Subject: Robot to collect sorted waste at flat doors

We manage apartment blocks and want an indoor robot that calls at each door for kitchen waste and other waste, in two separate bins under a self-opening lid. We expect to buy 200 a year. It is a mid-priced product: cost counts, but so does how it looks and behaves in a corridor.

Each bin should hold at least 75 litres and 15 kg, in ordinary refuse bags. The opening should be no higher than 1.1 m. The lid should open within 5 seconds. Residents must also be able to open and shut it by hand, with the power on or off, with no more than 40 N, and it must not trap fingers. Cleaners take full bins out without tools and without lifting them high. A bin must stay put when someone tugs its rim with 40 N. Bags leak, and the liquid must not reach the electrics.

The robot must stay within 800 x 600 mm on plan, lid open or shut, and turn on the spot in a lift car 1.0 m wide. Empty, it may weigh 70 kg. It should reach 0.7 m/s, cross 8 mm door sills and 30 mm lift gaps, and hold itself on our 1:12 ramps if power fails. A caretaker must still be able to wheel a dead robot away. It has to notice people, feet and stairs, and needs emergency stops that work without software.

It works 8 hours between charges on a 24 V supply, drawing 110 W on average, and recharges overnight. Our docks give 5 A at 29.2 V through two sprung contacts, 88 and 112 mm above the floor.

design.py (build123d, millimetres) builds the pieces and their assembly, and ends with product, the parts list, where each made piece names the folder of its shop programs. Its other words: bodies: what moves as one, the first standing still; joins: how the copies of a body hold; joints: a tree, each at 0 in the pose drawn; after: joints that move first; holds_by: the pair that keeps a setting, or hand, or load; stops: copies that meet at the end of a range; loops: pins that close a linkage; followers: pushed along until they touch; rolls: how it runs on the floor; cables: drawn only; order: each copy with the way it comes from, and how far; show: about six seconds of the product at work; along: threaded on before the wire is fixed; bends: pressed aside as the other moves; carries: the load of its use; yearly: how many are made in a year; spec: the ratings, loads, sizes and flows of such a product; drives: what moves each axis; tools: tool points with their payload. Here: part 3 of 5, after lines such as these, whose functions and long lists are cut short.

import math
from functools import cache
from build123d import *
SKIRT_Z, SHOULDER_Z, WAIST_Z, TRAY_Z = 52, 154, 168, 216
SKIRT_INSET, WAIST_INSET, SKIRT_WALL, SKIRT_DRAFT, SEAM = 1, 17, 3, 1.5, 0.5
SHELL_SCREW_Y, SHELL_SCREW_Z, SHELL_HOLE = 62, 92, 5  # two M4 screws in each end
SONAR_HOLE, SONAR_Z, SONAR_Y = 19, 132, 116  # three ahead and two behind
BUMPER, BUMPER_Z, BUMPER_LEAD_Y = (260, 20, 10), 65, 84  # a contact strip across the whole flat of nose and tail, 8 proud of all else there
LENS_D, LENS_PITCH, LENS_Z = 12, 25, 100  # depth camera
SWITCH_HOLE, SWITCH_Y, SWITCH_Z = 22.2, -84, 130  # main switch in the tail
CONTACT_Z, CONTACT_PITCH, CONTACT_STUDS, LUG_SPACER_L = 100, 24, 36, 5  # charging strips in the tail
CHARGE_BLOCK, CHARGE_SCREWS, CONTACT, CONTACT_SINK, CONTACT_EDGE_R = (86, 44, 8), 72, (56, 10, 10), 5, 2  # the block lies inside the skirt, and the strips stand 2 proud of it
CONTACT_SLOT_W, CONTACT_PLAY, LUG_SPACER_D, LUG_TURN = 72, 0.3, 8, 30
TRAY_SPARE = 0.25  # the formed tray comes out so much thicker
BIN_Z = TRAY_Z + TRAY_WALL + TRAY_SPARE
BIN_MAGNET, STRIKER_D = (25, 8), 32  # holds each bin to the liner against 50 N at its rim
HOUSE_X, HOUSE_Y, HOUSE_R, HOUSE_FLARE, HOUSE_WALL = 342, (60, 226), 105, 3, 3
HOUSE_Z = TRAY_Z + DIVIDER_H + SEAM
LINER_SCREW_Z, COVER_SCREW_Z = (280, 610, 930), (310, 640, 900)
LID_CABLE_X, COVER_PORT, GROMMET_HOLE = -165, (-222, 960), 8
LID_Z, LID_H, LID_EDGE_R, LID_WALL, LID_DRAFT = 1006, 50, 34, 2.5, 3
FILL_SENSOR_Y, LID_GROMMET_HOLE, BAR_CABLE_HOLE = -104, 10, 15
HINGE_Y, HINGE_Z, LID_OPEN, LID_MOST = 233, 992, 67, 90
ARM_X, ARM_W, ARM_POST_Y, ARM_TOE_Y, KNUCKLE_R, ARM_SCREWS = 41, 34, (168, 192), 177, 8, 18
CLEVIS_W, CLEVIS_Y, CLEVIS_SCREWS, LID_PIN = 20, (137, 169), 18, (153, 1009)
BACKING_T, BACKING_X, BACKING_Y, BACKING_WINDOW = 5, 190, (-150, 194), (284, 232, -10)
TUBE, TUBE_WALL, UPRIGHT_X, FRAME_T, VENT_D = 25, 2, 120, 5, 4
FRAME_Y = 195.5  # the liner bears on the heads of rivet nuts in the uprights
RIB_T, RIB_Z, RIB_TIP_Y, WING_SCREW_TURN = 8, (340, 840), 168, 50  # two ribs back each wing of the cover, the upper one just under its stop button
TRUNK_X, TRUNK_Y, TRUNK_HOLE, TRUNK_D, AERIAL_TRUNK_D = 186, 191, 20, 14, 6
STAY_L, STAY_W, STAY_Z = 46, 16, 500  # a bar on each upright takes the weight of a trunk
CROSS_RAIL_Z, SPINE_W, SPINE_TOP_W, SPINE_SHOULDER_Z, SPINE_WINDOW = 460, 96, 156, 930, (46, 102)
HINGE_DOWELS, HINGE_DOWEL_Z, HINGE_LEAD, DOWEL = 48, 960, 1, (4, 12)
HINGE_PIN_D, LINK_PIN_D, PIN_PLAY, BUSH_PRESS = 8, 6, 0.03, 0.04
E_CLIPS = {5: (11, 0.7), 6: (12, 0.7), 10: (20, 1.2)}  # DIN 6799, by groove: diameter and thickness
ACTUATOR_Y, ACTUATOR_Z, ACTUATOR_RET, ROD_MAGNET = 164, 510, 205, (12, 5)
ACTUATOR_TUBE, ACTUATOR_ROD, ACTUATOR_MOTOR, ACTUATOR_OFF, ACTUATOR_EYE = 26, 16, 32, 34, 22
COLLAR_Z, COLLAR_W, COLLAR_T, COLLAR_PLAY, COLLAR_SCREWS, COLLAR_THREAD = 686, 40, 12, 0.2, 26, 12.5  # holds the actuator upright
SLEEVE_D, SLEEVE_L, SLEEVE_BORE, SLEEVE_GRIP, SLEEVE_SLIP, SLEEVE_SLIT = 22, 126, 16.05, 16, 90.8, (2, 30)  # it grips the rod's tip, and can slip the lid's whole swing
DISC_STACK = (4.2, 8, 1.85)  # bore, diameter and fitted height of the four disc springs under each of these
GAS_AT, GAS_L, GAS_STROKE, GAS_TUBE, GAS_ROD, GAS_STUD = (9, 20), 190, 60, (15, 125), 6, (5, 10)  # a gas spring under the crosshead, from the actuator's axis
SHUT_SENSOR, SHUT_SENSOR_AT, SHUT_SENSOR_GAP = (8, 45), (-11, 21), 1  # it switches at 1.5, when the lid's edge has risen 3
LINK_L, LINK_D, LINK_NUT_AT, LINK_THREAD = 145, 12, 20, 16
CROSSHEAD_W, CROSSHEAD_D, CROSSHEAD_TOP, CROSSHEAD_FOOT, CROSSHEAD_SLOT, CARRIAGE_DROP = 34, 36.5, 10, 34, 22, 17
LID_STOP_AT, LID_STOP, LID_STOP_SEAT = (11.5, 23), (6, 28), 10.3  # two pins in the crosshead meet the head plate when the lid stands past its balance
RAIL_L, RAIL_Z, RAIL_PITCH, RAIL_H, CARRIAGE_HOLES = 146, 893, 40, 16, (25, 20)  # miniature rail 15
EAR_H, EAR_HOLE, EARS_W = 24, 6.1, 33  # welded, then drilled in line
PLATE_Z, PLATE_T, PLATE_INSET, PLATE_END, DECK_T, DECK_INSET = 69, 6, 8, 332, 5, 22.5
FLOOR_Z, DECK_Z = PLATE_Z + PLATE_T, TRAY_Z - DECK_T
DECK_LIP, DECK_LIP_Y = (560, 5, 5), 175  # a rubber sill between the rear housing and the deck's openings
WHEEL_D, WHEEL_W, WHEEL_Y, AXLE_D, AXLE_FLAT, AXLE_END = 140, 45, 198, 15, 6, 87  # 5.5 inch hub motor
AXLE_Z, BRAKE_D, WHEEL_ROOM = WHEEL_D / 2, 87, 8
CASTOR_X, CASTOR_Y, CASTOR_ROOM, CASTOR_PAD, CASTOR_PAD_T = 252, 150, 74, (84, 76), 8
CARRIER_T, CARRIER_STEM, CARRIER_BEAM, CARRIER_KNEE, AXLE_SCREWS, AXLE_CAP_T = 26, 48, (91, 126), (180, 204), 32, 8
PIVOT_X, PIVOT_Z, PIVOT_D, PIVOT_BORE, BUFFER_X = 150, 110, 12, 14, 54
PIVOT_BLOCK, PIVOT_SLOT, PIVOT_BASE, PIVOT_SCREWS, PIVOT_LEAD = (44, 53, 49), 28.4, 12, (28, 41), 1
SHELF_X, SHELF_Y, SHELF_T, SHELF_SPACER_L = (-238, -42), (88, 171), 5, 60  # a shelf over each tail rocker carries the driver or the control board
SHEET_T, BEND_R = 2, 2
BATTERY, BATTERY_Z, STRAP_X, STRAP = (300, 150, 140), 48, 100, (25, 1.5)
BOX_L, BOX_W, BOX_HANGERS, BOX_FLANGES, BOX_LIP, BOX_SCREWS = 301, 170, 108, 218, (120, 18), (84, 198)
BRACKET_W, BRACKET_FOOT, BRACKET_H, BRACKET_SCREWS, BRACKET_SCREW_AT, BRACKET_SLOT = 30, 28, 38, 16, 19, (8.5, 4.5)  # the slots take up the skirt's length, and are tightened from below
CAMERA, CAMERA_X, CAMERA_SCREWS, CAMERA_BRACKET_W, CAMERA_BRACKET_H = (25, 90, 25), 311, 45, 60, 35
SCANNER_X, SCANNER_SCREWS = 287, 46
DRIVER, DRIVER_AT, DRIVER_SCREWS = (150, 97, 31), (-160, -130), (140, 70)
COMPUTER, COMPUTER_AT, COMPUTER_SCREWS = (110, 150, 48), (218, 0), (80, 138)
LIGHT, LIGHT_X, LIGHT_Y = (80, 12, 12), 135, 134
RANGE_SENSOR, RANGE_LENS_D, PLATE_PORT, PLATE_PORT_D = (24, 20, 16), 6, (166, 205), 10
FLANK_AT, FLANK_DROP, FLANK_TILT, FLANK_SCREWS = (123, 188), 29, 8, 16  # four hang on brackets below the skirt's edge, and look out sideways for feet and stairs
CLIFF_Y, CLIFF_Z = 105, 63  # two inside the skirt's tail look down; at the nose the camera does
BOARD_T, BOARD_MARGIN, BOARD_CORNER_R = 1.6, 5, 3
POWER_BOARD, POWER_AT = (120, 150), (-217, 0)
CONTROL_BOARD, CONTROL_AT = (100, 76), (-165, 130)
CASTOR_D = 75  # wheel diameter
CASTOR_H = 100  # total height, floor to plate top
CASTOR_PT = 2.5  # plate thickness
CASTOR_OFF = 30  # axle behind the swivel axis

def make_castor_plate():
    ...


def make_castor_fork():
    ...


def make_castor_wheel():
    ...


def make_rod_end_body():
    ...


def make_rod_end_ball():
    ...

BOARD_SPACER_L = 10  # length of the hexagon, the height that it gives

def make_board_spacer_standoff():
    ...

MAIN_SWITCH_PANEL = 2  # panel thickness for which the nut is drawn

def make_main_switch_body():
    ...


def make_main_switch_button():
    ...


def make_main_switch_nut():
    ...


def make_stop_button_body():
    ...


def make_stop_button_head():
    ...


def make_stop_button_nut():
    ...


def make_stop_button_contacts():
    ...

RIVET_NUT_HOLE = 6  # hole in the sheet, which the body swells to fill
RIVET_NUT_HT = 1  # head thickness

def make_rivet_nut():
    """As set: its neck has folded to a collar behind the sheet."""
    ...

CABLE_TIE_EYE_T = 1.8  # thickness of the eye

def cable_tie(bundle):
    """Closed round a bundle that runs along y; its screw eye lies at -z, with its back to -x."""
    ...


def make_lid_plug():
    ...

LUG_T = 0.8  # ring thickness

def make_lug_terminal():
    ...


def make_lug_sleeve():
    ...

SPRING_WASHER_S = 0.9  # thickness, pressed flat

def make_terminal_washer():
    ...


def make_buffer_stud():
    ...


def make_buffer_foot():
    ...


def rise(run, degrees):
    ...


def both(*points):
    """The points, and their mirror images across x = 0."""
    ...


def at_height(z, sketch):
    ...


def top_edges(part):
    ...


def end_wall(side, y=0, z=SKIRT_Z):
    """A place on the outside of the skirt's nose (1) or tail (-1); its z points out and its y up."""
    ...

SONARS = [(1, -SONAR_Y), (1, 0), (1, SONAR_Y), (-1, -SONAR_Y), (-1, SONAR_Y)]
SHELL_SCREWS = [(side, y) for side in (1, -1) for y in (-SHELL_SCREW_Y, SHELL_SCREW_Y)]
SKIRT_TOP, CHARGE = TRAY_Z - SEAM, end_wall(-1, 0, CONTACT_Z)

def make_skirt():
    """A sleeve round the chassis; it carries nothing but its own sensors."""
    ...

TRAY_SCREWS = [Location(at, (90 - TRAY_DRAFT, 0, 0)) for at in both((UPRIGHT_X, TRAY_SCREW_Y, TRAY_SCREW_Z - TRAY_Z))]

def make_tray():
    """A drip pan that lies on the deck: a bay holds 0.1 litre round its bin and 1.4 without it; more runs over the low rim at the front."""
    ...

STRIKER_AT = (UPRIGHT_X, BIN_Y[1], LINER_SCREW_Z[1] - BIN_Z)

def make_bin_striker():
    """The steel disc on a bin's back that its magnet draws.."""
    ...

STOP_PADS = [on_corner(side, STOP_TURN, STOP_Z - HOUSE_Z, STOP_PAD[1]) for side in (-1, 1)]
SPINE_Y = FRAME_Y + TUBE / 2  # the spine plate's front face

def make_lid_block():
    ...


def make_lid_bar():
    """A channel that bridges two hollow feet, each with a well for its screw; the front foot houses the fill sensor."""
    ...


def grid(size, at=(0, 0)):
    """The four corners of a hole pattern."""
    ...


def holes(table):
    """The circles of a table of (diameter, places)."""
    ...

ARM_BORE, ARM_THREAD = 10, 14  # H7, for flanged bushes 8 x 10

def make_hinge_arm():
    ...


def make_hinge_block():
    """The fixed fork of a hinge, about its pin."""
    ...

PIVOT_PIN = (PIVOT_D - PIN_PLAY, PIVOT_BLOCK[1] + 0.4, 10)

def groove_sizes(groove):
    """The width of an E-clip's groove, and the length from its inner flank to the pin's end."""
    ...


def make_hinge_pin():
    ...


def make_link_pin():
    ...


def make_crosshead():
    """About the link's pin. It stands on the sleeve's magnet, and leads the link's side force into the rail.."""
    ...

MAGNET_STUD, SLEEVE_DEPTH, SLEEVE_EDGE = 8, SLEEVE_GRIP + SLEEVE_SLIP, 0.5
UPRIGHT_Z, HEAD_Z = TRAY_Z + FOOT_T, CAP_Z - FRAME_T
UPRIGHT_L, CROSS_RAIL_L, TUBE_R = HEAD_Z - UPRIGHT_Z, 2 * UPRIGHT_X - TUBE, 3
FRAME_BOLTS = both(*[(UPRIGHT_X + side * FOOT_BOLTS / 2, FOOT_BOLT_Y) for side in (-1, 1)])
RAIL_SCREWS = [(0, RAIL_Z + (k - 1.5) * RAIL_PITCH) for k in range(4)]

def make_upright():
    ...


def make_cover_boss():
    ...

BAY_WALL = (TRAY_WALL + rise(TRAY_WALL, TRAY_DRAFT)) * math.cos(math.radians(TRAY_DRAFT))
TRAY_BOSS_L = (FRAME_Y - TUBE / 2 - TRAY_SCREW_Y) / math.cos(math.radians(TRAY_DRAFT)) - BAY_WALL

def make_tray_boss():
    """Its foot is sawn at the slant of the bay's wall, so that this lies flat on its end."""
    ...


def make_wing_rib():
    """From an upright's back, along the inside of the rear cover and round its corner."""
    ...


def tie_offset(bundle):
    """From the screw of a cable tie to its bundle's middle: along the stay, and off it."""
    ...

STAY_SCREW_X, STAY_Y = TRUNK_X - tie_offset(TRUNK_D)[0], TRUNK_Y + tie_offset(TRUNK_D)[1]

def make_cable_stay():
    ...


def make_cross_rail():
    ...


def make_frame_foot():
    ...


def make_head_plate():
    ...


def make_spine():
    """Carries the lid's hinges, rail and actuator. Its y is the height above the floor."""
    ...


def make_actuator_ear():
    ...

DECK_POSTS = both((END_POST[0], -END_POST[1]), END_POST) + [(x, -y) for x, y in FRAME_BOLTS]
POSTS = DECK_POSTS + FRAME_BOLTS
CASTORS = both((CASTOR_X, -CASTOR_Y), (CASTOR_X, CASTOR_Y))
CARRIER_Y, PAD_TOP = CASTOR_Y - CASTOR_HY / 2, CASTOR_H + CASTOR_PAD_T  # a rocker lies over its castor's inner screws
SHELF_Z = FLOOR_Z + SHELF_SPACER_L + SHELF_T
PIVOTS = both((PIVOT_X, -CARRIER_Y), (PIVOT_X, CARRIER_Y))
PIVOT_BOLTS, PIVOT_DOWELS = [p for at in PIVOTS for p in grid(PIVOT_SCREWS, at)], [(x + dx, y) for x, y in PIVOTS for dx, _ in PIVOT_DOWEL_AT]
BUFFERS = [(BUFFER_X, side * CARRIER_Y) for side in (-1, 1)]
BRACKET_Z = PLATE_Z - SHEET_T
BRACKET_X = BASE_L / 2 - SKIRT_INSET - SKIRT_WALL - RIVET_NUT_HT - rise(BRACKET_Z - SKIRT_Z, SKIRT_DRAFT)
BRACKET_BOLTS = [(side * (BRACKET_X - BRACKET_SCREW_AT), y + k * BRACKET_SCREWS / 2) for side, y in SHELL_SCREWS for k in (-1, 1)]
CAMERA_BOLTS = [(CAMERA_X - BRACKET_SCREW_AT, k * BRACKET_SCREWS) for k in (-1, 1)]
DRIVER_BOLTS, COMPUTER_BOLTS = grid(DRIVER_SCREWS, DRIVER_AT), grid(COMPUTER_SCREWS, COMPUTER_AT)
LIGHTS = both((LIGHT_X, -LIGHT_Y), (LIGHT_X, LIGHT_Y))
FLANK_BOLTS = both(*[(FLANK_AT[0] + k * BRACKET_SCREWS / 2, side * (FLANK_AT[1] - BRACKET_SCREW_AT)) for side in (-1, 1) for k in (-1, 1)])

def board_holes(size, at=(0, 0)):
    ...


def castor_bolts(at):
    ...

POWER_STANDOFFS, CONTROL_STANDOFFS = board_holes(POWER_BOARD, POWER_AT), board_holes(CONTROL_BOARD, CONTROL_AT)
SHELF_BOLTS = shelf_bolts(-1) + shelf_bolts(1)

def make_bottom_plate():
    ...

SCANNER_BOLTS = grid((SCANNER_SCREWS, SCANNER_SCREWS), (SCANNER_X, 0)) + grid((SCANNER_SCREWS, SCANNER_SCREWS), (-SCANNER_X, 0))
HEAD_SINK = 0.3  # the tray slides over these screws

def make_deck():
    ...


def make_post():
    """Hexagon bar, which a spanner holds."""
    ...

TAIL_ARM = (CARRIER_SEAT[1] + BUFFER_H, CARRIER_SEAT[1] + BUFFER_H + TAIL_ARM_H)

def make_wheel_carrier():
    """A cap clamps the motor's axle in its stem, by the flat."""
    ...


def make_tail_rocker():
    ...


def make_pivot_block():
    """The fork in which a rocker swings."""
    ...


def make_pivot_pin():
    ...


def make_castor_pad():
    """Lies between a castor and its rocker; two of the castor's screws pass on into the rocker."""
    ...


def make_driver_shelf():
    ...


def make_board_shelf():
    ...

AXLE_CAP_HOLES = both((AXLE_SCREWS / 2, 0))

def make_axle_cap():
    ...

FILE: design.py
def bent_section(*corners):
    """The section of bent sheet, through the corners of its middle line."""
    with BuildSketch(mode=Mode.PRIVATE) as section:
        with BuildLine():
            FilletPolyline(*corners, radius=BEND_R + SHEET_T / 2)
        trace(line_width=SHEET_T)
    return section.sketch


BOX_DEPTH = PLATE_Z - BATTERY_Z
STRAP_SLOT, STRAP_SLOTS = (STRAP[0] + 5, 3), grid((2 * STRAP_X, BATTERY[1] + STRAP[1]))


def make_battery_box():
    """A floor that hangs from the bottom plate by its sides, with a lip at each end."""
    wall, end, low, high = (BOX_W + SHEET_T) / 2, (BOX_L + SHEET_T) / 2, SHEET_T / 2, BOX_DEPTH + SHEET_T / 2
    with BuildPart() as box:
        Box(BOX_L - 2 * BEND_R, BOX_W - 2 * BEND_R, SHEET_T, align=(Align.CENTER, Align.CENTER, Align.MIN))
        hangers = bent_section((-BOX_FLANGES / 2, high), (-wall, high), (-wall, low), (wall, low), (wall, high), (BOX_FLANGES / 2, high))
        extrude(Plane.YZ * hangers, BOX_HANGERS / 2, both=True)
        lips = bent_section((-end, BOX_LIP[1]), (-end, low), (end, low), (end, BOX_LIP[1]))
        extrude(Plane.XZ * lips, BOX_LIP[0] / 2, both=True)
        with GridLocations(*BOX_SCREWS, 2, 2):
            Hole(6.6 / 2)
        with BuildSketch():
            with Locations(*STRAP_SLOTS):
                SlotOverall(*STRAP_SLOT)
        extrude(amount=SHEET_T, mode=Mode.SUBTRACT)
    return box.part


def angle_bracket(width, height, lean, foot_pitch, upper):
    """Its foot lies on z = 0 and points to -x from the heel; upper is (diameter, height, places across)."""
    half, tilt = SHEET_T / 2, math.radians(lean)
    heel = (-half / math.cos(tilt) - rise(half, lean), half)
    with BuildPart(mode=Mode.PRIVATE) as bracket:
        extrude(Plane.XZ * bent_section((-BRACKET_FOOT, half), heel, (heel[0] - rise(height - half, lean), height)), width / 2, both=True)
        with BuildSketch():
            with Locations((-BRACKET_SCREW_AT, -foot_pitch / 2), (-BRACKET_SCREW_AT, foot_pitch / 2)):
                SlotOverall(*BRACKET_SLOT)
        extrude(amount=SHEET_T, mode=Mode.SUBTRACT)
        with Locations(*[Location((-rise(upper[1], lean), y, upper[1]), (0, 90 - lean, 0)) for y in upper[2]]):
            Hole(upper[0] / 2, 2 * SHEET_T)
    return bracket.part


SKIRT_BRACKET = (BRACKET_W, BRACKET_H, SKIRT_DRAFT, BRACKET_SCREWS, (RIVET_NUT_HOLE, SHELL_SCREW_Z - BRACKET_Z - rise(SKIRT_WALL + RIVET_NUT_HT, SKIRT_DRAFT), [0]))
CAMERA_BRACKET = (CAMERA_BRACKET_W, CAMERA_BRACKET_H, 0, 2 * BRACKET_SCREWS, (3.4, LENS_Z - FLOOR_Z, [-CAMERA_SCREWS / 2, CAMERA_SCREWS / 2]))
FLANK_BRACKET = (BRACKET_W, FLANK_DROP + RANGE_SENSOR[1] / 2, FLANK_TILT, BRACKET_SCREWS, (3.4, FLANK_DROP, [-FLANK_SCREWS / 2, FLANK_SCREWS / 2]))


def make_skirt_bracket():
    return angle_bracket(*SKIRT_BRACKET)


def make_camera_bracket():
    return angle_bracket(*CAMERA_BRACKET)


def make_flank_bracket():
    return angle_bracket(*FLANK_BRACKET)


CONTACT_BOLTS, CONTACT_THREAD, CONTACT_MIDDLES = grid((CONTACT_STUDS, CONTACT_PITCH)), 6.5, [(0, side * CONTACT_PITCH / 2) for side in (-1, 1)]
CHARGE_HOLES = [(4.5, CONTACT_BOLTS + both((CHARGE_SCREWS / 2, 0))), (LUG_SPACER_D + 0.5, CONTACT_MIDDLES)]


def contact_seats():
    with BuildSketch(mode=Mode.PRIVATE) as seats:
        with GridLocations(0, CONTACT_PITCH, 1, 2):
            SlotOverall(CONTACT[0] + CONTACT_PLAY, CONTACT[1] + CONTACT_PLAY)
    return seats.sketch


def make_charge_block():
    with BuildPart() as block:
        with BuildSketch():
            RectangleRounded(*CHARGE_BLOCK[:2], 8)
            add(holes(CHARGE_HOLES), mode=Mode.SUBTRACT)
        extrude(amount=CHARGE_BLOCK[2])
        extrude(at_height(CHARGE_BLOCK[2], contact_seats()), -CONTACT_SINK, mode=Mode.SUBTRACT)
    return block.part


def make_charge_contact():
    """Two screws hold it in the block. A third clamps the lug on it through a brass spacer, with no plastic in that stack."""
    with BuildPart() as contact:
        with BuildSketch():
            SlotOverall(*CONTACT[:2])
        extrude(amount=CONTACT[2])
        fillet(top_edges(contact), CONTACT_EDGE_R)
        with GridLocations(CONTACT_STUDS / 2, 0, 3, 1):
            Cylinder(4 / 2, 2 * CONTACT_THREAD, mode=Mode.SUBTRACT)
    return contact.part


def bare_board(size):
    with BuildPart(mode=Mode.PRIVATE) as board:
        with BuildSketch():
            RectangleRounded(*size, BOARD_CORNER_R)
            add(holes([(3.2, board_holes(size))]), mode=Mode.SUBTRACT)
        extrude(amount=BOARD_T)
    return board.part


def make_power_board():
    return bare_board(POWER_BOARD)


def make_control_board():
    return bare_board(CONTROL_BOARD)


ON_BASE, UNDER = (Align.CENTER, Align.CENTER, Align.MIN), (Align.CENTER, Align.CENTER, Align.MAX)


def turned(*outline):
    """A body of revolution about z, from its half section (radius, z)."""
    with BuildPart(mode=Mode.PRIVATE) as body:
        with BuildSketch(Plane.XZ):
            Polygon(*outline, align=None)
        revolve(axis=Axis.Z)
    return body.part


def annulus(bore, d, z0, z1):
    return turned((bore / 2, z0), (d / 2, z0), (d / 2, z1), (bore / 2, z1))


# Hub servo motor with brake, 5.5 inch: z runs from the tyre's middle toward the carrier; the axle's flat faces +y
HUB_RIM, HUB_CAN, HUB_STATOR, HUB_STACK, HUB_SLOTS, HUB_POLES = 116, 108, 98, 27, 27, 30
HUB_BEARING, HUB_BEARING_RACE, HUB_BEARING_W, HUB_BEARING_Z = 32, 20.4, 9, 10.5  # 6002-2RS
HUB_SIDE, HUB_WEB = WHEEL_W / 2, 3
BRAKE_Z, BRAKE_DISC, BRAKE_BOX = (24, 58), (70, 30, 34), (24, 51, 40)  # the disc's diameter and faces; the cable box's width, top and middle
LEVER_AT, LEVER, LEVER_CAM, LEVER_PIN, LEVER_SWING = (40, 30, 47), (70, 12, 4), (20, 16, 14), (6, 8), 25  # the hand release, below the skirt's edge


def make_hub_axle():
    with BuildPart() as axle:
        add(annulus(0, AXLE_D, -HUB_BEARING_Z - HUB_BEARING_W + 0.5, AXLE_END))
        Cylinder(19 / 2, 2 * HUB_BEARING_Z)
        chamfer(top_edges(axle), 0.5)
        with Locations((0, AXLE_FLAT, WHEEL_Y - CARRIER_Y - CARRIER_T / 2)):
            Box(AXLE_D, AXLE_D, AXLE_END, align=(Align.CENTER, Align.MIN, Align.MIN), mode=Mode.SUBTRACT)
        Cylinder(7.5 / 2, BRAKE_BOX[2] + 4, align=ON_BASE, mode=Mode.SUBTRACT)  # the leads' way from the stator to the brake's box
        with Locations((0, 0, 6), (0, 0, BRAKE_BOX[2])):
            Cylinder(3, AXLE_D, rotation=(90, 0, 0), align=ON_BASE, mode=Mode.SUBTRACT)
    return axle.part


def make_hub_stator():
    with BuildPart() as stator:
        with BuildSketch():
            Circle(HUB_STATOR / 2)
            Circle(29, mode=Mode.SUBTRACT)
            with PolarLocations(HUB_STATOR / 2 - 5, HUB_SLOTS):
                Rectangle(18, 4, mode=Mode.SUBTRACT)
        extrude(amount=HUB_STACK / 2, both=True)
        add(annulus(19, 60, -1.5, 1.5))
    return stator.part


def make_hub_winding():
    with BuildPart() as winding:
        with BuildSketch():
            with PolarLocations(HUB_STATOR / 2 - 8.5, HUB_SLOTS):
                Rectangle(10, 3.8)
        extrude(amount=HUB_STACK / 2, both=True)
        for side in (-1, 1):  # end turns
            add(annulus(69, 93, side * HUB_STACK / 2, side * (HUB_STACK / 2 + 5)))
    return winding.part


def make_hub_encoder_board():
    return annulus(42, 64, HUB_STACK / 2, HUB_STACK / 2 + 1.6)


def make_hub_encoder_disc():
    return annulus(HUB_BEARING + 8, 62, 17, 18)


def make_hub_brake():
    """Springs press its armature on the disc, and its coil or its hand release lets it go."""
    (d, front, back), r = BRAKE_DISC, BRAKE_D / 2
    with BuildPart() as brake:
        add(turned((15.5, BRAKE_Z[0]), (r, BRAKE_Z[0]), (r, BRAKE_Z[1]), (AXLE_D / 2, BRAKE_Z[1]), (AXLE_D / 2, back + 0.2), (d / 2 + 1, back + 0.2), (d / 2 + 1, front - 0.2), (15.5, front - 0.2)))
        with Locations((0, -BRAKE_BOX[1], BRAKE_BOX[2])):
            Box(BRAKE_BOX[0], 10, 20, align=(Align.CENTER, Align.MIN, Align.CENTER))
        with Locations(Location(LEVER_AT, (-90, 0, 0))):  # the release cam's housing
            Box(*LEVER_CAM, align=UNDER)
            Hole(LEVER_PIN[0] / 2 + 0.05, LEVER_PIN[1])
    return brake.part


def make_brake_lever():
    """Pulled outward, its cam lifts the armature and stays past centre."""
    length, width, thick = LEVER
    with BuildPart() as lever:
        with BuildSketch(Plane.XY.offset(0.2)):
            with Locations(((length - width) / 2, 0)):
                SlotOverall(length, width)
        extrude(amount=thick)
        add(annulus(0, LEVER_PIN[0], 0.2 - LEVER_PIN[1], 0.2))
    return lever.part


def make_hub_brake_disc():
    d, front, back = BRAKE_DISC
    return turned((AXLE_D / 2 + 0.5, HUB_SIDE), (15, HUB_SIDE), (15, front), (d / 2, front), (d / 2, back), (AXLE_D / 2 + 0.5, back))


def make_hub_magnet_ring():
    with BuildPart() as ring:
        with BuildSketch():
            Circle(HUB_CAN / 2)
            Circle(HUB_STATOR / 2 + 0.5, mode=Mode.SUBTRACT)
            with PolarLocations(HUB_STATOR / 2 + 1, HUB_POLES):
                Rectangle(3, 1.5, mode=Mode.SUBTRACT)
        extrude(amount=HUB_STACK / 2 + 1, both=True)
    return ring.part


def make_hub_drum():
    seat, floor, inner = HUB_BEARING / 2, -HUB_BEARING_Z - HUB_BEARING_W, HUB_SIDE - HUB_WEB
    return turned((0, -HUB_SIDE), (HUB_RIM / 2, -HUB_SIDE), (HUB_RIM / 2, inner), (HUB_CAN / 2, inner), (HUB_CAN / 2, -inner), (seat + 4, -inner),
                  (seat + 4, -HUB_BEARING_Z - 1), (seat, -HUB_BEARING_Z - 1), (seat, floor), (seat - 3, floor), (seat - 3, floor - 1), (0, floor - 1))


def make_hub_cover():
    seat, floor, inner = HUB_BEARING / 2, HUB_BEARING_Z + HUB_BEARING_W, HUB_SIDE - HUB_WEB
    with BuildPart() as cover:
        add(turned((AXLE_D / 2 + 0.5, HUB_SIDE), (HUB_RIM / 2, HUB_SIDE), (HUB_RIM / 2, inner), (seat + 4, inner), (seat + 4, HUB_BEARING_Z + 1),
                   (seat, HUB_BEARING_Z + 1), (seat, floor), (seat - 3, floor), (seat - 3, floor + 1), (AXLE_D / 2 + 0.5, floor + 1)))
        with Locations((0, 0, HUB_SIDE)):
            with PolarLocations(HUB_RIM / 2 - 3, 6):
                Cylinder(2.7, 1.5, align=ON_BASE)  # screw heads
    return cover.part


def make_hub_tyre():
    with BuildPart() as tyre:
        add(annulus(HUB_RIM, WHEEL_D, -HUB_SIDE, HUB_SIDE))
        fillet(tyre.edges().filter_by(GeomType.CIRCLE).group_by(SortBy.RADIUS)[-1], 7)
        for z in (-6, 6):
            add(annulus(WHEEL_D - 4, WHEEL_D + 2, z - 1, z + 1), mode=Mode.SUBTRACT)
        with Locations((0, 0, -HUB_SIDE), (0, 0, HUB_SIDE)):  # tread on the shoulders
            with PolarLocations(WHEEL_D / 2, 30, 6):
                Box(7, 2.5, 24, mode=Mode.SUBTRACT)
    return tyre.part


def make_hub_bearing_inner():
    return annulus(AXLE_D, HUB_BEARING_RACE, -HUB_BEARING_W / 2, HUB_BEARING_W / 2)

def make_hub_bearing_outer():
    return annulus(HUB_BEARING_RACE + 0.1, HUB_BEARING, -HUB_BEARING_W / 2, HUB_BEARING_W / 2)


# Linear actuator: about its rear pin, which runs along x; the rod points up and the motor lies at +y
ACTUATOR_GEAR = (18, 46)


def make_actuator_housing():
    top = ACTUATOR_RET - 16
    with BuildPart() as housing:
        with BuildSketch(Plane.XY.offset(ACTUATOR_GEAR[0])):
            with Locations((0, ACTUATOR_OFF / 2)):
                SlotCenterToCenter(ACTUATOR_OFF, ACTUATOR_MOTOR + 4, rotation=90)
        extrude(amount=ACTUATOR_GEAR[1] - ACTUATOR_GEAR[0])
        fillet(housing.edges().filter_by(Plane.XY), 2)
        with BuildSketch(Plane.YZ):
            Circle(9)
            Rectangle(18, ACTUATOR_GEAR[0], align=(Align.CENTER, Align.MIN))
            Circle(6.1 / 2, mode=Mode.SUBTRACT)
        extrude(amount=ACTUATOR_EYE / 2, both=True)
        add(annulus(ACTUATOR_ROD + 0.2, ACTUATOR_TUBE, ACTUATOR_GEAR[1], top))
        add(make_actuator_motor(), mode=Mode.SUBTRACT)
    return housing.part


def make_actuator_motor():
    with BuildPart() as motor:
        with Locations((0, ACTUATOR_OFF, ACTUATOR_GEAR[1])):
            Cylinder(ACTUATOR_MOTOR / 2, 62, align=ON_BASE)
            Cylinder(6, 12)  # centring boss
        with Locations((0, ACTUATOR_OFF, ACTUATOR_GEAR[1] - 6)):
            Cylinder(8, 4)  # pinion, inside the gear case
        fillet(top_edges(motor), 3)
    return motor.part


def make_actuator_rod():
    """About its tip."""
    with BuildPart() as rod:
        add(annulus(0, ACTUATOR_ROD, ACTUATOR_GEAR[1] + 2 - ACTUATOR_RET, 0))
        chamfer(top_edges(rod), 1)
    return rod.part


def make_sleeve_spring():
    """Four discs in series, 2.4 high when free, which keep the grip as the acetal settles. Drawn as one ring."""
    bore, d, height = DISC_STACK
    return annulus(bore, d, 0, height)


def make_gas_spring_rod():
    """From the shoulder of its stud."""
    (d, stud), r, top = GAS_STUD, GAS_ROD / 2, GAS_L - GAS_STROKE - 20
    return turned((0, -stud), (d / 2, -stud), (d / 2, 0), (r, 0), (r, top), (0, top))


def make_gas_spring_tube():
    (d, length), bore = GAS_TUBE, GAS_ROD / 2 + 0.1
    with BuildPart() as tube:
        add(turned((bore, GAS_L - length), (d / 2, GAS_L - length), (d / 2, GAS_L), (0, GAS_L), (0, GAS_L - 6), (bore, GAS_L - 6)))
        fillet(tube.edges().filter_by(GeomType.CIRCLE).group_by(SortBy.RADIUS)[-1], 2)
    return tube.part


def make_rod_magnet():
    r, high = ROD_MAGNET[0] / 2, ROD_MAGNET[1]
    return turned((0, -MAGNET_STUD), (2, -MAGNET_STUD), (2, 0), (r, 0), (r, high), (0, high))


def make_bin_magnet():
    """Its screw's head lies sunk in its face."""
    r, high = BIN_MAGNET[0] / 2, BIN_MAGNET[1]
    return turned((2.25, 0), (r, 0), (r, high), (4.8, high), (2.25, high - 2.55))


def make_lid_shut_sensor():
    """Its face lies on z = 0."""
    return annulus(0, SHUT_SENSOR[0], -SHUT_SENSOR[1], 0)


def rail_section(play=0):
    with BuildSketch(mode=Mode.PRIVATE) as section:
        half = [(7.5 + play, -play), (7.5 + play, 4.5), (6.3 + play, 5.8), (6.3 + play, 6.8), (7.5 + play, 8), (7.5 + play, 10 + play)]
        Polygon(*half, *[(-x, y) for x, y in half[::-1]], align=None)
    return Plane.XZ * section.sketch


def make_rail():
    """It lies on z = 0 and runs along y."""
    with BuildPart() as rail:
        extrude(rail_section(), RAIL_L / 2, both=True)
        with Locations(*[(0, z - RAIL_Z, 10) for _, z in RAIL_SCREWS]):
            CounterBoreHole(3.5 / 2, 6 / 2, 4.5)
    return rail.part


def make_carriage():
    with BuildPart() as carriage:
        with Locations((0, 0, 4)):
            Box(32, 26.7, RAIL_H - 4, align=ON_BASE)
            Box(31, 42.1, RAIL_H - 4.6, align=ON_BASE)
        extrude(rail_section(0.1), 25, both=True, mode=Mode.SUBTRACT)
        with Locations((0, 0, RAIL_H)):
            with GridLocations(*CARRIAGE_HOLES, 2, 2):
                Hole(3 / 2, 4)
    return carriage.part


def flanged_bush(bore, d, length, flange):
    """For a seat of d. Its flange, 1 thick, lies on z = 0."""
    r = (d + BUSH_PRESS) / 2
    return turned((bore / 2, 1), (flange / 2, 1), (flange / 2, 0), (r, 0), (r, 1.6 - length), (r - 0.2, 1 - length), (bore / 2, 1 - length))


BATTERY_LEADS = [(-5, z) for z in (110, 122)]  # they leave its tail face through sealed glands


def make_battery():
    with BuildPart() as battery:
        Box(*BATTERY, align=ON_BASE)
        fillet(battery.edges(), 3)
        with Locations(*[Location((-BATTERY[0] / 2, y, z), (0, 90, 0)) for y, z in BATTERY_LEADS]):
            Cylinder(5, 2)
        with BuildSketch(Plane.XZ):  # carrying handle
            with Locations((0, BATTERY[2])):
                RectangleRounded(130, 24, 8)
                RectangleRounded(124, 18, 5, mode=Mode.SUBTRACT)
        extrude(amount=12, both=True)
    return battery.part


def make_battery_strap():
    with BuildPart() as strap:
        with BuildSketch(Plane.YZ):
            with Locations((0, (BATTERY[2] - SHEET_T) / 2)):
                RectangleRounded(BATTERY[1] + 2 * STRAP[1], BATTERY[2] + SHEET_T + 2 * STRAP[1], 2)
                RectangleRounded(BATTERY[1], BATTERY[2] + SHEET_T, 0.5, mode=Mode.SUBTRACT)
        extrude(amount=STRAP[0] / 2, both=True)
        with Locations((0, 0, BATTERY[2] + STRAP[1])):
            Box(STRAP[0] + 6, 36, 4, align=ON_BASE)  # cam buckle
    return strap.part


def finned_case(size, case, screws, fins):
    """An electronic unit on a 2 mm flange, with fins along x on its lid."""
    with BuildPart(mode=Mode.PRIVATE) as unit:
        with BuildSketch():
            RectangleRounded(*size[:2], 3)
            add(holes([(4.5, grid(screws))]), mode=Mode.SUBTRACT)
        extrude(amount=2)
        Box(*case, size[2], align=ON_BASE)
        with Locations((0, 0, size[2])):
            with GridLocations(0, 7, 1, fins):
                Box(case[0], 4, 14, mode=Mode.SUBTRACT)
    return unit.part


DRIVER_SOCKETS = {"supply": (-28, 38), "bus": (0, -38), "far": (20, 38), "near": (48, 38)}
COMPUTER_SOCKETS = {"supply": (-35, -52), "camera": (40, -52), "nose scanner": (5, -52), "tail scanner": (-15, -52), "control": (-5, 52), "speaker": (-40, 52), "aerial": (-22, 52)}
SOCKET_H = 5


def with_sockets(case, height, sockets):
    with BuildPart(mode=Mode.PRIVATE) as unit:
        add(case)
        with Locations(*[(x, y, height) for x, y in sockets.values()]):
            Box(14, 12, SOCKET_H, align=ON_BASE)
    return unit.part


def make_servo_driver():
    return with_sockets(finned_case(DRIVER, (DRIVER[0] - 22, DRIVER[1]), DRIVER_SCREWS, 8), DRIVER[2], DRIVER_SOCKETS)


def make_computer():
    return with_sockets(finned_case(COMPUTER, (COMPUTER[0], COMPUTER[1] - 24), COMPUTER_SCREWS, 12), COMPUTER[2], COMPUTER_SOCKETS)


def make_laser_scanner():
    """It hangs from z = 0."""
    with BuildPart() as scanner:
        with BuildSketch():
            RectangleRounded(56, 56, 6)
        extrude(amount=-9)
        Cylinder(25, 28, align=UNDER)
        fillet(scanner.edges().group_by(Axis.Z)[0], 4)
        with GridLocations(SCANNER_SCREWS, SCANNER_SCREWS, 2, 2):
            Hole(3 / 2, 6.5)
    return scanner.part


def make_depth_camera():
    """Its back lies on x = 0."""
    with BuildPart() as camera:
        with BuildSketch(Plane.YZ):
            SlotOverall(*CAMERA[1:])
        extrude(amount=CAMERA[0])
        with Locations(Plane.YZ.offset(CAMERA[0])):
            with GridLocations(LENS_PITCH, 0, 3, 1):
                Hole(4, 1)
        with Locations(Plane.YZ):
            with GridLocations(CAMERA_SCREWS, 0, 2, 1):
                Cylinder(3 / 2, 2 * 5.5, mode=Mode.SUBTRACT)
    return camera.part


SONAR_L = 18


def make_ultrasonic_sensor():
    """In its rubber sleeve, whose bead snaps behind the skirt."""
    r, wall = SONAR_HOLE / 2, -SKIRT_WALL - 0.1
    return turned((0, 1.2), (7, 1.2), (7, 2), (r + 1, 2), (r + 2, 0), (r, 0), (r, wall), (r + 0.4, wall), (r - 0.5, wall - 3), (r - 0.5, -SONAR_L), (0, -SONAR_L))


SPEAKER_DEEP = 20


def make_speaker():
    return turned((0, -7), (22, -1), (22, 0), (26, 0), (26, -3), (16, -11), (16, -SPEAKER_DEEP), (0, -SPEAKER_DEEP))


def small_unit(length, width, height):
    with BuildPart(mode=Mode.PRIVATE) as unit:
        with BuildSketch():
            RectangleRounded(length, width, 2)
        extrude(amount=height)
    return unit.part


def make_flank_sensor():
    """Its back lies on z = 0."""
    with BuildPart() as sensor:
        add(small_unit(*RANGE_SENSOR))
        with Locations((0, 0, RANGE_SENSOR[2])):
            Hole(RANGE_LENS_D / 2, 0.5)
        with GridLocations(FLANK_SCREWS, 0, 2, 1):
            Cylinder(3 / 2, 2 * 5.5, mode=Mode.SUBTRACT)
    return sensor.part


def make_cliff_sensor():
    """Its back lies on z = 0, and it looks along -y."""
    with BuildPart() as sensor:
        add(small_unit(*RANGE_SENSOR))
        with Locations(Location((0, -RANGE_SENSOR[1] / 2, RANGE_SENSOR[2] / 2), (90, 0, 0))):
            Hole(RANGE_LENS_D / 2, 0.5)
    return sensor.part


def make_bumper():
    """A rubber profile round two contacts, which a push of 20 N opens."""
    with BuildPart() as strip:
        Box(*BUMPER, align=ON_BASE)
        fillet(strip.edges().filter_by(Axis.X).group_by(Axis.Z)[-1], BUMPER[2] - 1)
    return strip.part


AERIAL, AERIAL_AT, FILL_SENSOR = (20, 100, 6), (200, 690), (20, 24, 4)


def make_trunk_tie():
    return cable_tie(TRUNK_D)


def make_aerial_tie():
    return cable_tie(AERIAL_TRUNK_D)


def make_trunk_bushing():
    r, wall = TRUNK_HOLE / 2, -DECK_T - 0.1
    return turned((7.5, 1.5), (r + 1.5, 1.5), (r + 1.5, 0), (r, 0), (r, wall), (r + 0.4, wall), (r - 0.5, wall - 3), (8.5, wall - 3), (8.5, -1), (7.5, 0))


def grommet(hole, bore, flange, panel):
    return turned((bore / 2, 1.5), (flange / 2, 1.5), (flange / 2, 0), (hole / 2, 0), (hole / 2, -panel), (flange / 2, -panel), (flange / 2, -panel - 1.5), (bore / 2, -panel - 1.5))


# ======== Standard parts: screws bear on z = 0 and point down
KEYS = {"cap": {3: 2.5, 5: 4, 6: 5}, "button": {4: 2.5, 5: 3, 6: 4, 8: 5}, "sunk": {3: 2, 4: 2.5, 6: 4}}
HEADS = {"cap": {3: (5.5, 3), 5: (8.5, 5), 6: (10, 6)}, "button": {4: (7.6, 2.2), 5: (9.5, 2.75), 6: (10.5, 3.3), 8: (14, 4.4)}, "sunk": {3: (6.7, 0), 4: (9, 0), 6: (13.4, 0)}, "pan": {3: (5.6, 2.4), 4.2: (8, 3.4)}}


def screw(kind, d, length):
    head, high = HEADS[kind][d]
    r, tip = d / 2, 0.8 * d if d == 4.2 else d / 10
    shank = [(0, -length), (0.4 if d == 4.2 else r - tip, -length), (r, tip - length)]
    with BuildPart(mode=Mode.PRIVATE) as body:
        if kind == "sunk":
            add(turned(*shank, (r, r - head / 2), (head / 2, 0), (0, 0)))
        else:
            add(turned(*shank, (r, 0), (head / 2, 0), (head / 2, high), (0, high)))
            fillet(top_edges(body), {"cap": d / 10, "button": 0.8 * high, "pan": 0.5 * high}[kind])
        with BuildSketch(Plane.XY.offset(high)):
            if kind == "pan":
                Rectangle(d, d / 4)
                Rectangle(d / 4, d)
            else:
                RegularPolygon(KEYS[kind][d] / 2, 6, major_radius=False)
        extrude(amount=-0.4 * d, mode=Mode.SUBTRACT)
    return body.part


def nut(d, flats, height):
    with BuildPart(mode=Mode.PRIVATE) as body:
        with BuildSketch():
            RegularPolygon(flats / 2, 6, major_radius=False)
            Circle(d / 2, mode=Mode.SUBTRACT)
        extrude(amount=height)
    return body.part


def dowel(d, length):
    return turned((0, 0), (0.4 * d, 0), (d / 2, d / 10), (d / 2, length - d / 10), (0.4 * d, length), (0, length))


def e_clip(groove):
    d, thickness = E_CLIPS[groove]
    with BuildPart(mode=Mode.PRIVATE) as clip:
        with BuildSketch():
            Circle(d / 2)
            Circle(groove / 2, mode=Mode.SUBTRACT)
            Rectangle(d, 0.85 * groove, align=(Align.MIN, Align.CENTER), mode=Mode.SUBTRACT)
        extrude(amount=thickness)
    return clip.part


# ======== Places
UP, DOWN, FRONT, BACK, RIGHT, LEFT = (0, 0, 1), (0, 0, -1), (0, -1, 0), (0, 1, 0), (1, 0, 0), (-1, 0, 0)


def facing(at, way):
    """A place whose z points that way: for a screw, out of its head."""
    return Plane(at, z_dir=way).location


def from_behind(x, y, z):
    """A place on an upright face that looks to the rear; its y points up."""
    return Plane((x, y, z), x_dir=LEFT, z_dir=BACK).location


def lid_at(angle):
    return Pos(0, HINGE_Y, HINGE_Z) * Rot(-angle, 0, 0) * Pos(0, -HINGE_Y, LID_Z - HINGE_Z)


def lid_pin_at(angle):
    return (lid_at(angle) * Pos(0, LID_PIN[0], LID_PIN[1] - LID_Z)).position


def crosshead_pin_z(angle):
    pin = lid_pin_at(angle)
    return pin.Z - math.sqrt(LINK_L**2 - (pin.Y - ACTUATOR_Y) ** 2)


LID, UPPER_PIN, LOWER_PIN = lid_at(LID_OPEN), lid_pin_at(LID_OPEN), Vector(0, ACTUATOR_Y, crosshead_pin_z(LID_OPEN))
LINK = Plane(LOWER_PIN, x_dir=RIGHT, z_dir=UPPER_PIN - LOWER_PIN).location
CARRIAGE_Z, SLEEVE_MOUTH = LOWER_PIN.Z - CARRIAGE_DROP, LOWER_PIN - Vector(0, 0, CROSSHEAD_FOOT + ROD_MAGNET[1] + SLEEVE_L)
ROD_TIP, GAS_FOOT = SLEEVE_MOUTH + Vector(0, 0, SLEEVE_GRIP), Vector(0, ACTUATOR_Y, COLLAR_Z + COLLAR_T) + Vector(GAS_AT)
LINK_PINS = [Vector(0, ACTUATOR_Y, ACTUATOR_Z), LOWER_PIN]
SHUT_SENSOR_Z = crosshead_pin_z(0) - CROSSHEAD_FOOT - SHUT_SENSOR_GAP
ARMS = [Pos(x, HINGE_Y, HINGE_Z) * Rot(-LID_OPEN, 0, 0) for x in (-ARM_X, ARM_X)]
SIDES = [Location(), Rot(0, 0, 180)]  # the near hub motor and the far one
HUBS = [side * Pos(0, -WHEEL_Y, AXLE_Z) * Rot(-90, 0, 0) for side in SIDES]
LEVERS = [hub * Location(LEVER_AT, (-90, 0, 0)) for hub in HUBS]
CARRIERS = [Pos(0, side * CARRIER_Y, 0) for side in (-1, 1)]
BUFFER_PLACES = [*[facing((x, y, FLOOR_Z), DOWN) for x, y in BUFFERS],  # under each carrier, under each tail rocker's tip, and over it
                 *[Pos(0, y, TAIL_ARM[0]) for _, y in BUFFERS], *[Pos(-x, y, SHELF_Z - SHELF_T) for x, y in BUFFERS]]
PIVOT_AXES = [Plane((x, y, PIVOT_Z), x_dir=DOWN, z_dir=BACK).location for x, y in PIVOTS]
PADS = [Pos(x, y, CASTOR_H) * Rot(0, 0, 180 if y < 0 else 0) for x, y in CASTORS]
CASTOR_TURNS = (90, -90, 90, -90)
FORKS = [Pos(x, y, CASTOR_H) * Rot(0, 0, turn) for (x, y), turn in zip(CASTORS, CASTOR_TURNS)]
BEARING_Z = (-HUB_BEARING_Z - HUB_BEARING_W / 2, HUB_BEARING_Z + HUB_BEARING_W / 2)
CASTOR_CENTRE = (-CASTOR_OFF, 0, CASTOR_D / 2 - CASTOR_H)
STANDOFFS = [(*at, FLOOR_Z) for at in POWER_STANDOFFS] + [(*at, SHELF_Z) for at in CONTROL_STANDOFFS]
FLANKS = [Plane((x, side * FLANK_AT[1], PLATE_Z), x_dir=(0, side, 0), z_dir=DOWN).location for side in (-1, 1) for x in (-FLANK_AT[0], FLANK_AT[0])]
FLANK_SEATS = [place * Location((-rise(FLANK_DROP, FLANK_TILT), 0, FLANK_DROP), (0, 90 - FLANK_TILT, 90)) for place in FLANKS]
CLIFFS = [end_wall(-1, y, CLIFF_Z) * Location((0, 0, -SKIRT_WALL), (0, 180, 0)) for y in (-CLIFF_Y, CLIFF_Y)]
BLOCK_BACK, CONTACT_BACK = CHARGE * Pos(0, 0, -SKIRT_WALL - CHARGE_BLOCK[2]), CHARGE * Pos(0, 0, -SKIRT_WALL - CONTACT_SINK)
TERMINALS = [CONTACT_BACK * Pos(at) * Rot(0, 180, LUG_TURN) for at in CONTACT_MIDDLES]
SWITCH = end_wall(-1, SWITCH_Y, SWITCH_Z)
STOPS = [Pos(0, 0, HOUSE_Z) * pad for pad in STOP_PADS]
STRIKERS = [from_behind(x, y, BIN_Z + z) for x, y, z in both(STRIKER_AT)]
COVER_SCREWS = both(*[(UPRIGHT_X, z) for z in COVER_SCREW_Z])
LINER_SCREWS = both(*[(UPRIGHT_X, z) for z in LINER_SCREW_Z])
AERIAL_TIE_AT = (STAY_SCREW_X + tie_offset(AERIAL_TRUNK_D)[0], STAY_Y - tie_offset(AERIAL_TRUNK_D)[1])
ACROSS = Rot(0, 90, 0)


def clip_places(axis, pin):
    """The places of a pin's two E-clips."""
    _, grip, groove = pin
    return [axis * Pos(0, 0, (side * (grip + groove_sizes(groove)[0]) - E_CLIPS[groove][1]) / 2) for side in (-1, 1)]


if __name__ == "__main__":
    post, pivot_block, pivot_pin, pivot_bush, castor_pad = make_post(), make_pivot_block(), make_pivot_pin(), flanged_bush(PIVOT_D, PIVOT_BORE, 12, 20), make_castor_pad()
    carrier, axle_cap, skirt_bracket, strap, contact = make_wheel_carrier(), make_axle_cap(), make_skirt_bracket(), make_battery_strap(), make_charge_contact()
    axle, stator, winding, encoder_board, encoder_disc = make_hub_axle(), make_hub_stator(), make_hub_winding(), make_hub_encoder_board(), make_hub_encoder_disc()
    magnet_ring, drum, hub_cover, tyre, brake, brake_disc = make_hub_magnet_ring(), make_hub_drum(), make_hub_cover(), make_hub_tyre(), make_hub_brake(), make_hub_brake_disc()
    inner_ring, outer_ring, buffer_stud, buffer_foot = make_hub_bearing_inner(), make_hub_bearing_outer(), make_buffer_stud(), make_buffer_foot()
    castor_plate, castor_fork, castor_wheel, sonar = make_castor_plate(), make_castor_fork(), make_castor_wheel(), make_ultrasonic_sensor()
    foot, upright, ear, hinge_block, arm, bar = make_frame_foot(), make_upright(), make_actuator_ear(), make_hinge_block(), make_hinge_arm(), make_lid_bar()
    hinge_pin, link_pin, hinge_bush, rod_end, ball = make_hinge_pin(), make_link_pin(), flanged_bush(HINGE_PIN_D, ARM_BORE, 9.5, 15), make_rod_end_body(), make_rod_end_ball()
    light, fill_sensor, flank_sensor, scanner, bumper = small_unit(*LIGHT), small_unit(*FILL_SENSOR), make_flank_sensor(), make_laser_scanner(), make_bumper()
    stop_body, stop_head, stop_nut, stop_contacts = make_stop_button_body(), make_stop_button_head(), make_stop_button_nut(), make_stop_button_contacts()
    lid_block, lid_plug, striker, bin_magnet, lug, lug_sleeve = make_lid_block(), make_lid_plug(), make_bin_striker(), make_bin_magnet(), make_lug_terminal(), make_lug_sleeve()
    cap_m3x10, cap_m3x40, cap_m5x16, cap_m6x16, cap_m6x20, cap_m6x30, cap_m6x55 = (screw("cap", *size) for size in ((3, 10), (3, 40), (5, 16), (6, 16), (6, 20), (6, 30), (6, 55)))
    button_m4x8, button_m4x10, button_m4x12, button_m4x16, button_m5x16 = (screw("button", *size) for size in ((4, 8), (4, 10), (4, 12), (4, 16), (5, 16)))
    button_m6x8, button_m8x10, button_m8x25, pan_m3x6, tapping_13 = screw("button", 6, 8), screw("button", 8, 10), screw("button", 8, 25), screw("pan", 3, 6), screw("pan", 4.2, 13)
    sunk_m3x10, sunk_m4x20, sunk_m6x16, sunk_m6x70 = (screw("sunk", *size) for size in ((3, 10), (4, 20), (6, 16), (6, 70)))
    nut_m4, thin_nut_m6, thin_nut_m8, clip_5, clip_6, clip_10 = nut(4, 7, 3.2), nut(6, 10, 3), nut(8, 13, 4), e_clip(5), e_clip(6), e_clip(10)
    short_dowel, stop_pin, shelf_spacer, lug_spacer = dowel(*DOWEL), dowel(*LID_STOP), annulus(6.4, 12, 0, SHELF_SPACER_L), annulus(4.3, LUG_SPACER_D, 0, LUG_SPACER_L)
    board_standoff, cover_boss, rivet_nut, stay = make_board_spacer_standoff(), make_cover_boss(), make_rivet_nut(), make_cable_stay()
    trunk_bushing, plate_grommet, shell_grommet = make_trunk_bushing(), grommet(PLATE_PORT_D, 7, 14, PLATE_T), grommet(GROMMET_HOLE, 5, 11, HOUSE_WALL)
    lid_grommet, tail_rocker, flank_bracket, cliff_sensor = grommet(LID_GROMMET_HOLE, 7, 14, BACKING_T), make_tail_rocker(), make_flank_bracket(), make_cliff_sensor()
    tray_boss, wing_rib, terminal_washer, brake_lever, sleeve_spring = make_tray_boss(), make_wing_rib(), make_terminal_washer(), make_brake_lever(), make_sleeve_spring()

    assembly = Compound(children=[
        Pos(0, 0, PLATE_Z) * make_bottom_plate(),  # Bottom plate-1
        *[Pos(x, y, FLOOR_Z) * Rot(0, 0, 30) * post for x, y in POSTS],  # Post
        *[facing((x, y, PLATE_Z), DOWN) * cap_m6x16 for x, y in POSTS],  # Post screw
        Pos(0, 0, DECK_Z) * make_deck(),  # Deck-1
        *[Pos(x, y, TRAY_Z - HEAD_SINK) * sunk_m6x16 for x, y in DECK_POSTS],  # Deck screw
        Pos(0, DECK_LIP_Y, TRAY_Z) * small_unit(*DECK_LIP),  # Deck lip-1
        *[Pos(x, y, TRAY_Z) * trunk_bushing for x, y in both((TRUNK_X, TRUNK_Y))],  # Trunk bushing
        *[Pos(x, y, FLOOR_Z) * shelf_spacer for x, y in SHELF_BOLTS],  # Shelf spacer
        Pos(0, 0, SHELF_Z - SHELF_T) * make_driver_shelf(),  # Driver shelf-1
        Pos(0, 0, SHELF_Z - SHELF_T) * make_board_shelf(),  # Board shelf-1
        *[Pos(x, y, SHELF_Z) * sunk_m6x70 for x, y in SHELF_BOLTS],  # Shelf screw
        *[Pos(x, y, CASTOR_H) * castor_plate for x, y in CASTORS],  # Castor plate
        *[place * castor_fork for place in FORKS],  # Castor fork
        *[place * castor_wheel for place in FORKS],  # Castor wheel
        *[place * castor_pad for place in PADS],  # Castor pad
        *[facing((x, y, CASTOR_H - CASTOR_PT), DOWN) * button_m8x10 for at in CASTORS for x, y in castor_bolts(at) if abs(y) > CASTOR_Y],  # Castor screw
        *[facing((x, y, CASTOR_H - CASTOR_PT), DOWN) * button_m8x25 for at in CASTORS for x, y in castor_bolts(at) if abs(y) < CASTOR_Y],  # Rocker screw
        *[Pos(x, y, PLATE_Z) * short_dowel for x, y in PIVOT_DOWELS],  # Pivot dowel
        *[Pos(x, y, FLOOR_Z) * pivot_block for x, y in PIVOTS],  # Pivot block
        *[Pos(x, y, FLOOR_Z + PIVOT_BLOCK[2]) * cap_m6x55 for x, y in PIVOT_BOLTS],  # Pivot screw
        *[place * pivot_pin for place in PIVOT_AXES],  # Pivot pin
        *[at * clip_10 for place in PIVOT_AXES for at in clip_places(place, PIVOT_PIN)],  # Pivot pin clip
        *[facing((x, y + side * CARRIER_T / 2, PIVOT_Z), (0, side, 0)) * pivot_bush for x, y in PIVOTS for side in (-1, 1)],  # Pivot bush
        *[place * buffer_stud for place in BUFFER_PLACES],  # Buffer stud
        *[place * buffer_foot for place in BUFFER_PLACES],  # Rocker buffer
        *[place * carrier for place in CARRIERS],  # Wheel carrier
        *[place * Rot(0, 0, 180) * tail_rocker for place in CARRIERS],  # Tail rocker
        *[place * Pos(0, 0, AXLE_Z - AXLE_FLAT - AXLE_CAP_T) * axle_cap for place in CARRIERS],  # Axle cap
        *[place * facing((x, y, AXLE_Z - AXLE_FLAT - AXLE_CAP_T), DOWN) * cap_m6x20 for place in CARRIERS for x, y in AXLE_CAP_HOLES],  # Axle screw
        *[place * axle for place in HUBS],  # Hub axle
        *[place * stator for place in HUBS],  # Hub stator
        *[place * winding for place in HUBS],  # Hub winding
        *[place * encoder_board for place in HUBS],  # Hub encoder board
        *[place * brake for place in HUBS],  # Hub brake
        *[place * brake_lever for place in LEVERS],  # Brake lever
        *[place * Pos(0, 0, z) * inner_ring for place in HUBS for z in BEARING_Z],  # Hub bearing inner ring
        *[place * Pos(0, 0, z) * outer_ring for place in HUBS for z in BEARING_Z],  # Hub bearing outer ring
        *[place * encoder_disc for place in HUBS],  # Hub encoder disc
        *[place * brake_disc for place in HUBS],  # Hub brake disc
        *[place * magnet_ring for place in HUBS],  # Hub magnet ring
        *[place * drum for place in HUBS],  # Hub drum
        *[place * hub_cover for place in HUBS],  # Hub cover
        *[place * tyre for place in HUBS],  # Tyre
        Pos(0, 0, BATTERY_Z - SHEET_T) * make_battery_box(),  # Battery box-1
        Pos(0, 0, BATTERY_Z) * make_battery(),  # Battery-1
        *[Pos(x, 0, BATTERY_Z) * strap for x in (-STRAP_X, STRAP_X)],  # Battery strap
        *[facing((x, y, PLATE_Z - SHEET_T), DOWN) * button_m6x8 for x, y in grid(BOX_SCREWS)],  # Battery box screw
        *[Pos(at) * board_standoff for at in STANDOFFS],  # Board standoff
        Pos(*POWER_AT, FLOOR_Z + BOARD_SPACER_L) * make_power_board(),  # Power board-1
        Pos(*CONTROL_AT, SHELF_Z + BOARD_SPACER_L) * make_control_board(),  # Control board-1
        *[Pos(x, y, z + BOARD_SPACER_L + BOARD_T) * pan_m3x6 for x, y, z in STANDOFFS],  # Board screw
        Pos(*DRIVER_AT, SHELF_Z) * make_servo_driver(),  # Servo driver-1
        Pos(*COMPUTER_AT, FLOOR_Z) * make_computer(),  # Computer-1
        *[Pos(side * BRACKET_X, y, BRACKET_Z) * Rot(0, 0, 90 - 90 * side) * skirt_bracket for side, y in SHELL_SCREWS],  # Skirt bracket
        *[facing((x, y, BRACKET_Z), DOWN) * button_m4x8 for x, y in BRACKET_BOLTS + FLANK_BOLTS],  # Bracket screw
        Pos(CAMERA_X, 0, FLOOR_Z) * make_camera_bracket(),  # Camera bracket-1
        *[Pos(x, y, z + SHEET_T) * button_m4x8 for z, bolts in ((SHELF_Z, DRIVER_BOLTS), (FLOOR_Z, COMPUTER_BOLTS + CAMERA_BOLTS)) for x, y in bolts],  # Chassis screw
        Pos(CAMERA_X, 0, LENS_Z) * make_depth_camera(),  # Depth camera-1
        *[facing((CAMERA_X - SHEET_T, y, LENS_Z), LEFT) * pan_m3x6 for y in (-CAMERA_SCREWS / 2, CAMERA_SCREWS / 2)],  # Camera screw
        *[Pos(x, 0, DECK_Z) * scanner for x in (SCANNER_X, -SCANNER_X)],  # Laser scanner
        *[Pos(x, y, TRAY_Z - HEAD_SINK) * sunk_m3x10 for x, y in SCANNER_BOLTS],  # Scanner screw
        *[Pos(x, y, PLATE_Z - LIGHT[2]) * light for x, y in LIGHTS],  # Floor light
        *[place * flank_bracket for place in FLANKS],  # Flank bracket
        *[place * flank_sensor for place in FLANK_SEATS],  # Flank sensor
        *[place * facing(at, DOWN) * pan_m3x6 for place in FLANK_SEATS for at in both((FLANK_SCREWS / 2, 0, -SHEET_T))],  # Sensor screw
        *[place * cliff_sensor for place in CLIFFS],  # Cliff sensor
        *[Pos(x, y, FLOOR_Z) * plate_grommet for x, y in both(PLATE_PORT)],  # Plate grommet
        Location() * make_skirt(),  # Skirt-1
        Pos(0, 0, TRAY_Z) * make_tray(),  # Tray-1
        *[Pos(0, 0, TRAY_Z) * place * Pos(0, 0, TRAY_SPARE) * button_m4x10 for place in TRAY_SCREWS],  # Tray screw
        *[end_wall(side, y, SHELL_SCREW_Z) * Pos(0, 0, -SKIRT_WALL - RIVET_NUT_HT) * rivet_nut for side, y in SHELL_SCREWS],  # Bracket nut

        *[end_wall(side, y, SHELL_SCREW_Z) * button_m4x12 for side, y in SHELL_SCREWS],  # Skirt screw
        *[end_wall(side, y, SONAR_Z) * sonar for side, y in SONARS],  # Ultrasonic sensor
        *[end_wall(side, 0, BUMPER_Z) * bumper for side in (1, -1)],  # Bumper
        SWITCH * make_main_switch_body(),  # Main switch body-1
        SWITCH * make_main_switch_button(),  # Main switch button-1
        SWITCH * Pos(0, 0, MAIN_SWITCH_PANEL - SKIRT_WALL) * make_main_switch_nut(),  # Main switch nut-1
        BLOCK_BACK * make_charge_block(),  # Charge block-1
        *[CONTACT_BACK * Pos(at) * contact for at in CONTACT_MIDDLES],  # Charge contact
        *[BLOCK_BACK * facing((x, y, 0), DOWN) * button_m4x8 for x, y in CONTACT_BOLTS],  # Contact screw
        *[place * lug_spacer for place in TERMINALS],  # Terminal spacer
        *[place * Pos(0, 0, LUG_SPACER_L) * lug for place in TERMINALS],  # Charge lug
        *[place * Pos(0, 0, LUG_SPACER_L) * lug_sleeve for place in TERMINALS],  # Charge lug sleeve
        *[place * Pos(0, 0, LUG_SPACER_L + LUG_T) * terminal_washer for place in TERMINALS],  # Terminal washer
        *[place * Pos(0, 0, LUG_SPACER_L + LUG_T + SPRING_WASHER_S) * button_m4x12 for place in TERMINALS],  # Terminal screw
        *[CHARGE * Pos(at) * button_m4x16 for at in both((CHARGE_SCREWS / 2, 0))],  # Charge block screw
        *[BLOCK_BACK * facing(at, DOWN) * nut_m4 for at in both((CHARGE_SCREWS / 2, 0, 0))],  # Charge block nut
        *[Pos(x, 0, TRAY_Z) * foot for x in (-UPRIGHT_X, UPRIGHT_X)],  # Frame foot
        *[Pos(x, FRAME_Y, UPRIGHT_Z) * upright for x in (-UPRIGHT_X, UPRIGHT_X)],  # Upright
        Pos(-CROSS_RAIL_L / 2, FRAME_Y, CROSS_RAIL_Z) * ACROSS * make_cross_rail(),  # Cross rail-1
        Pos(0, 0, HEAD_Z) * make_head_plate(),  # Head plate-1
        from_behind(0, SPINE_Y, 0) * make_spine(),  # Spine-1
        *[Plane((x, ACTUATOR_Y, ACTUATOR_Z), x_dir=BACK, z_dir=RIGHT).location * ear for x in (-EARS_W / 2, EARS_W / 2 - FRAME_T)],  # Actuator ear
        *[Plane((side * (UPRIGHT_X + TUBE / 2), STAY_Y + FRAME_T / 2, STAY_Z), x_dir=(side, 0, 0), z_dir=BACK).location * stay for side in (-1, 1)],  # Cable stay
        *[Pos(0, 0, TRAY_Z) * place * Pos(0, 0, -BAY_WALL - TRAY_BOSS_L) * tray_boss for place in TRAY_SCREWS],  # Tray boss
        *[Pos(0, 0, z) * Rot(0, turn, 0) * Pos(0, 0, -RIB_T / 2) * wing_rib for z in RIB_Z for turn in (180, 0)],  # Wing rib
        Plane((-TRUNK_X, TRUNK_Y, STAY_Z), x_dir=FRONT, z_dir=LEFT).location * make_trunk_tie(),  # Trunk tie-1
        Plane((*AERIAL_TIE_AT, STAY_Z), x_dir=FRONT, z_dir=RIGHT).location * make_aerial_tie(),  # Aerial tie-1
        *[facing(at, FRONT) * button_m4x8 for at in both((STAY_SCREW_X, STAY_Y - CABLE_TIE_EYE_T, STAY_Z))],  # Tie screw
        *[Pos(x, y, UPRIGHT_Z) * cap_m6x30 for x, y in FRAME_BOLTS],  # Frame bolt
        Pos(0, SPINE_Y, RAIL_Z) * Rot(90, 0, 0) * make_rail(),  # Rail-1
        *[facing((x, SPINE_Y - 5.5, z), FRONT) * cap_m3x10 for x, z in RAIL_SCREWS],  # Rail screw
        Pos(0, SPINE_Y, CARRIAGE_Z) * Rot(90, 0, 0) * make_carriage(),  # Carriage-1
        Pos(LOWER_PIN) * make_crosshead(),  # Crosshead-1
        *[Pos(LOWER_PIN) * Pos(at) * stop_pin for at in both((*LID_STOP_AT, CROSSHEAD_TOP - LID_STOP_SEAT))],  # Lid stop pin
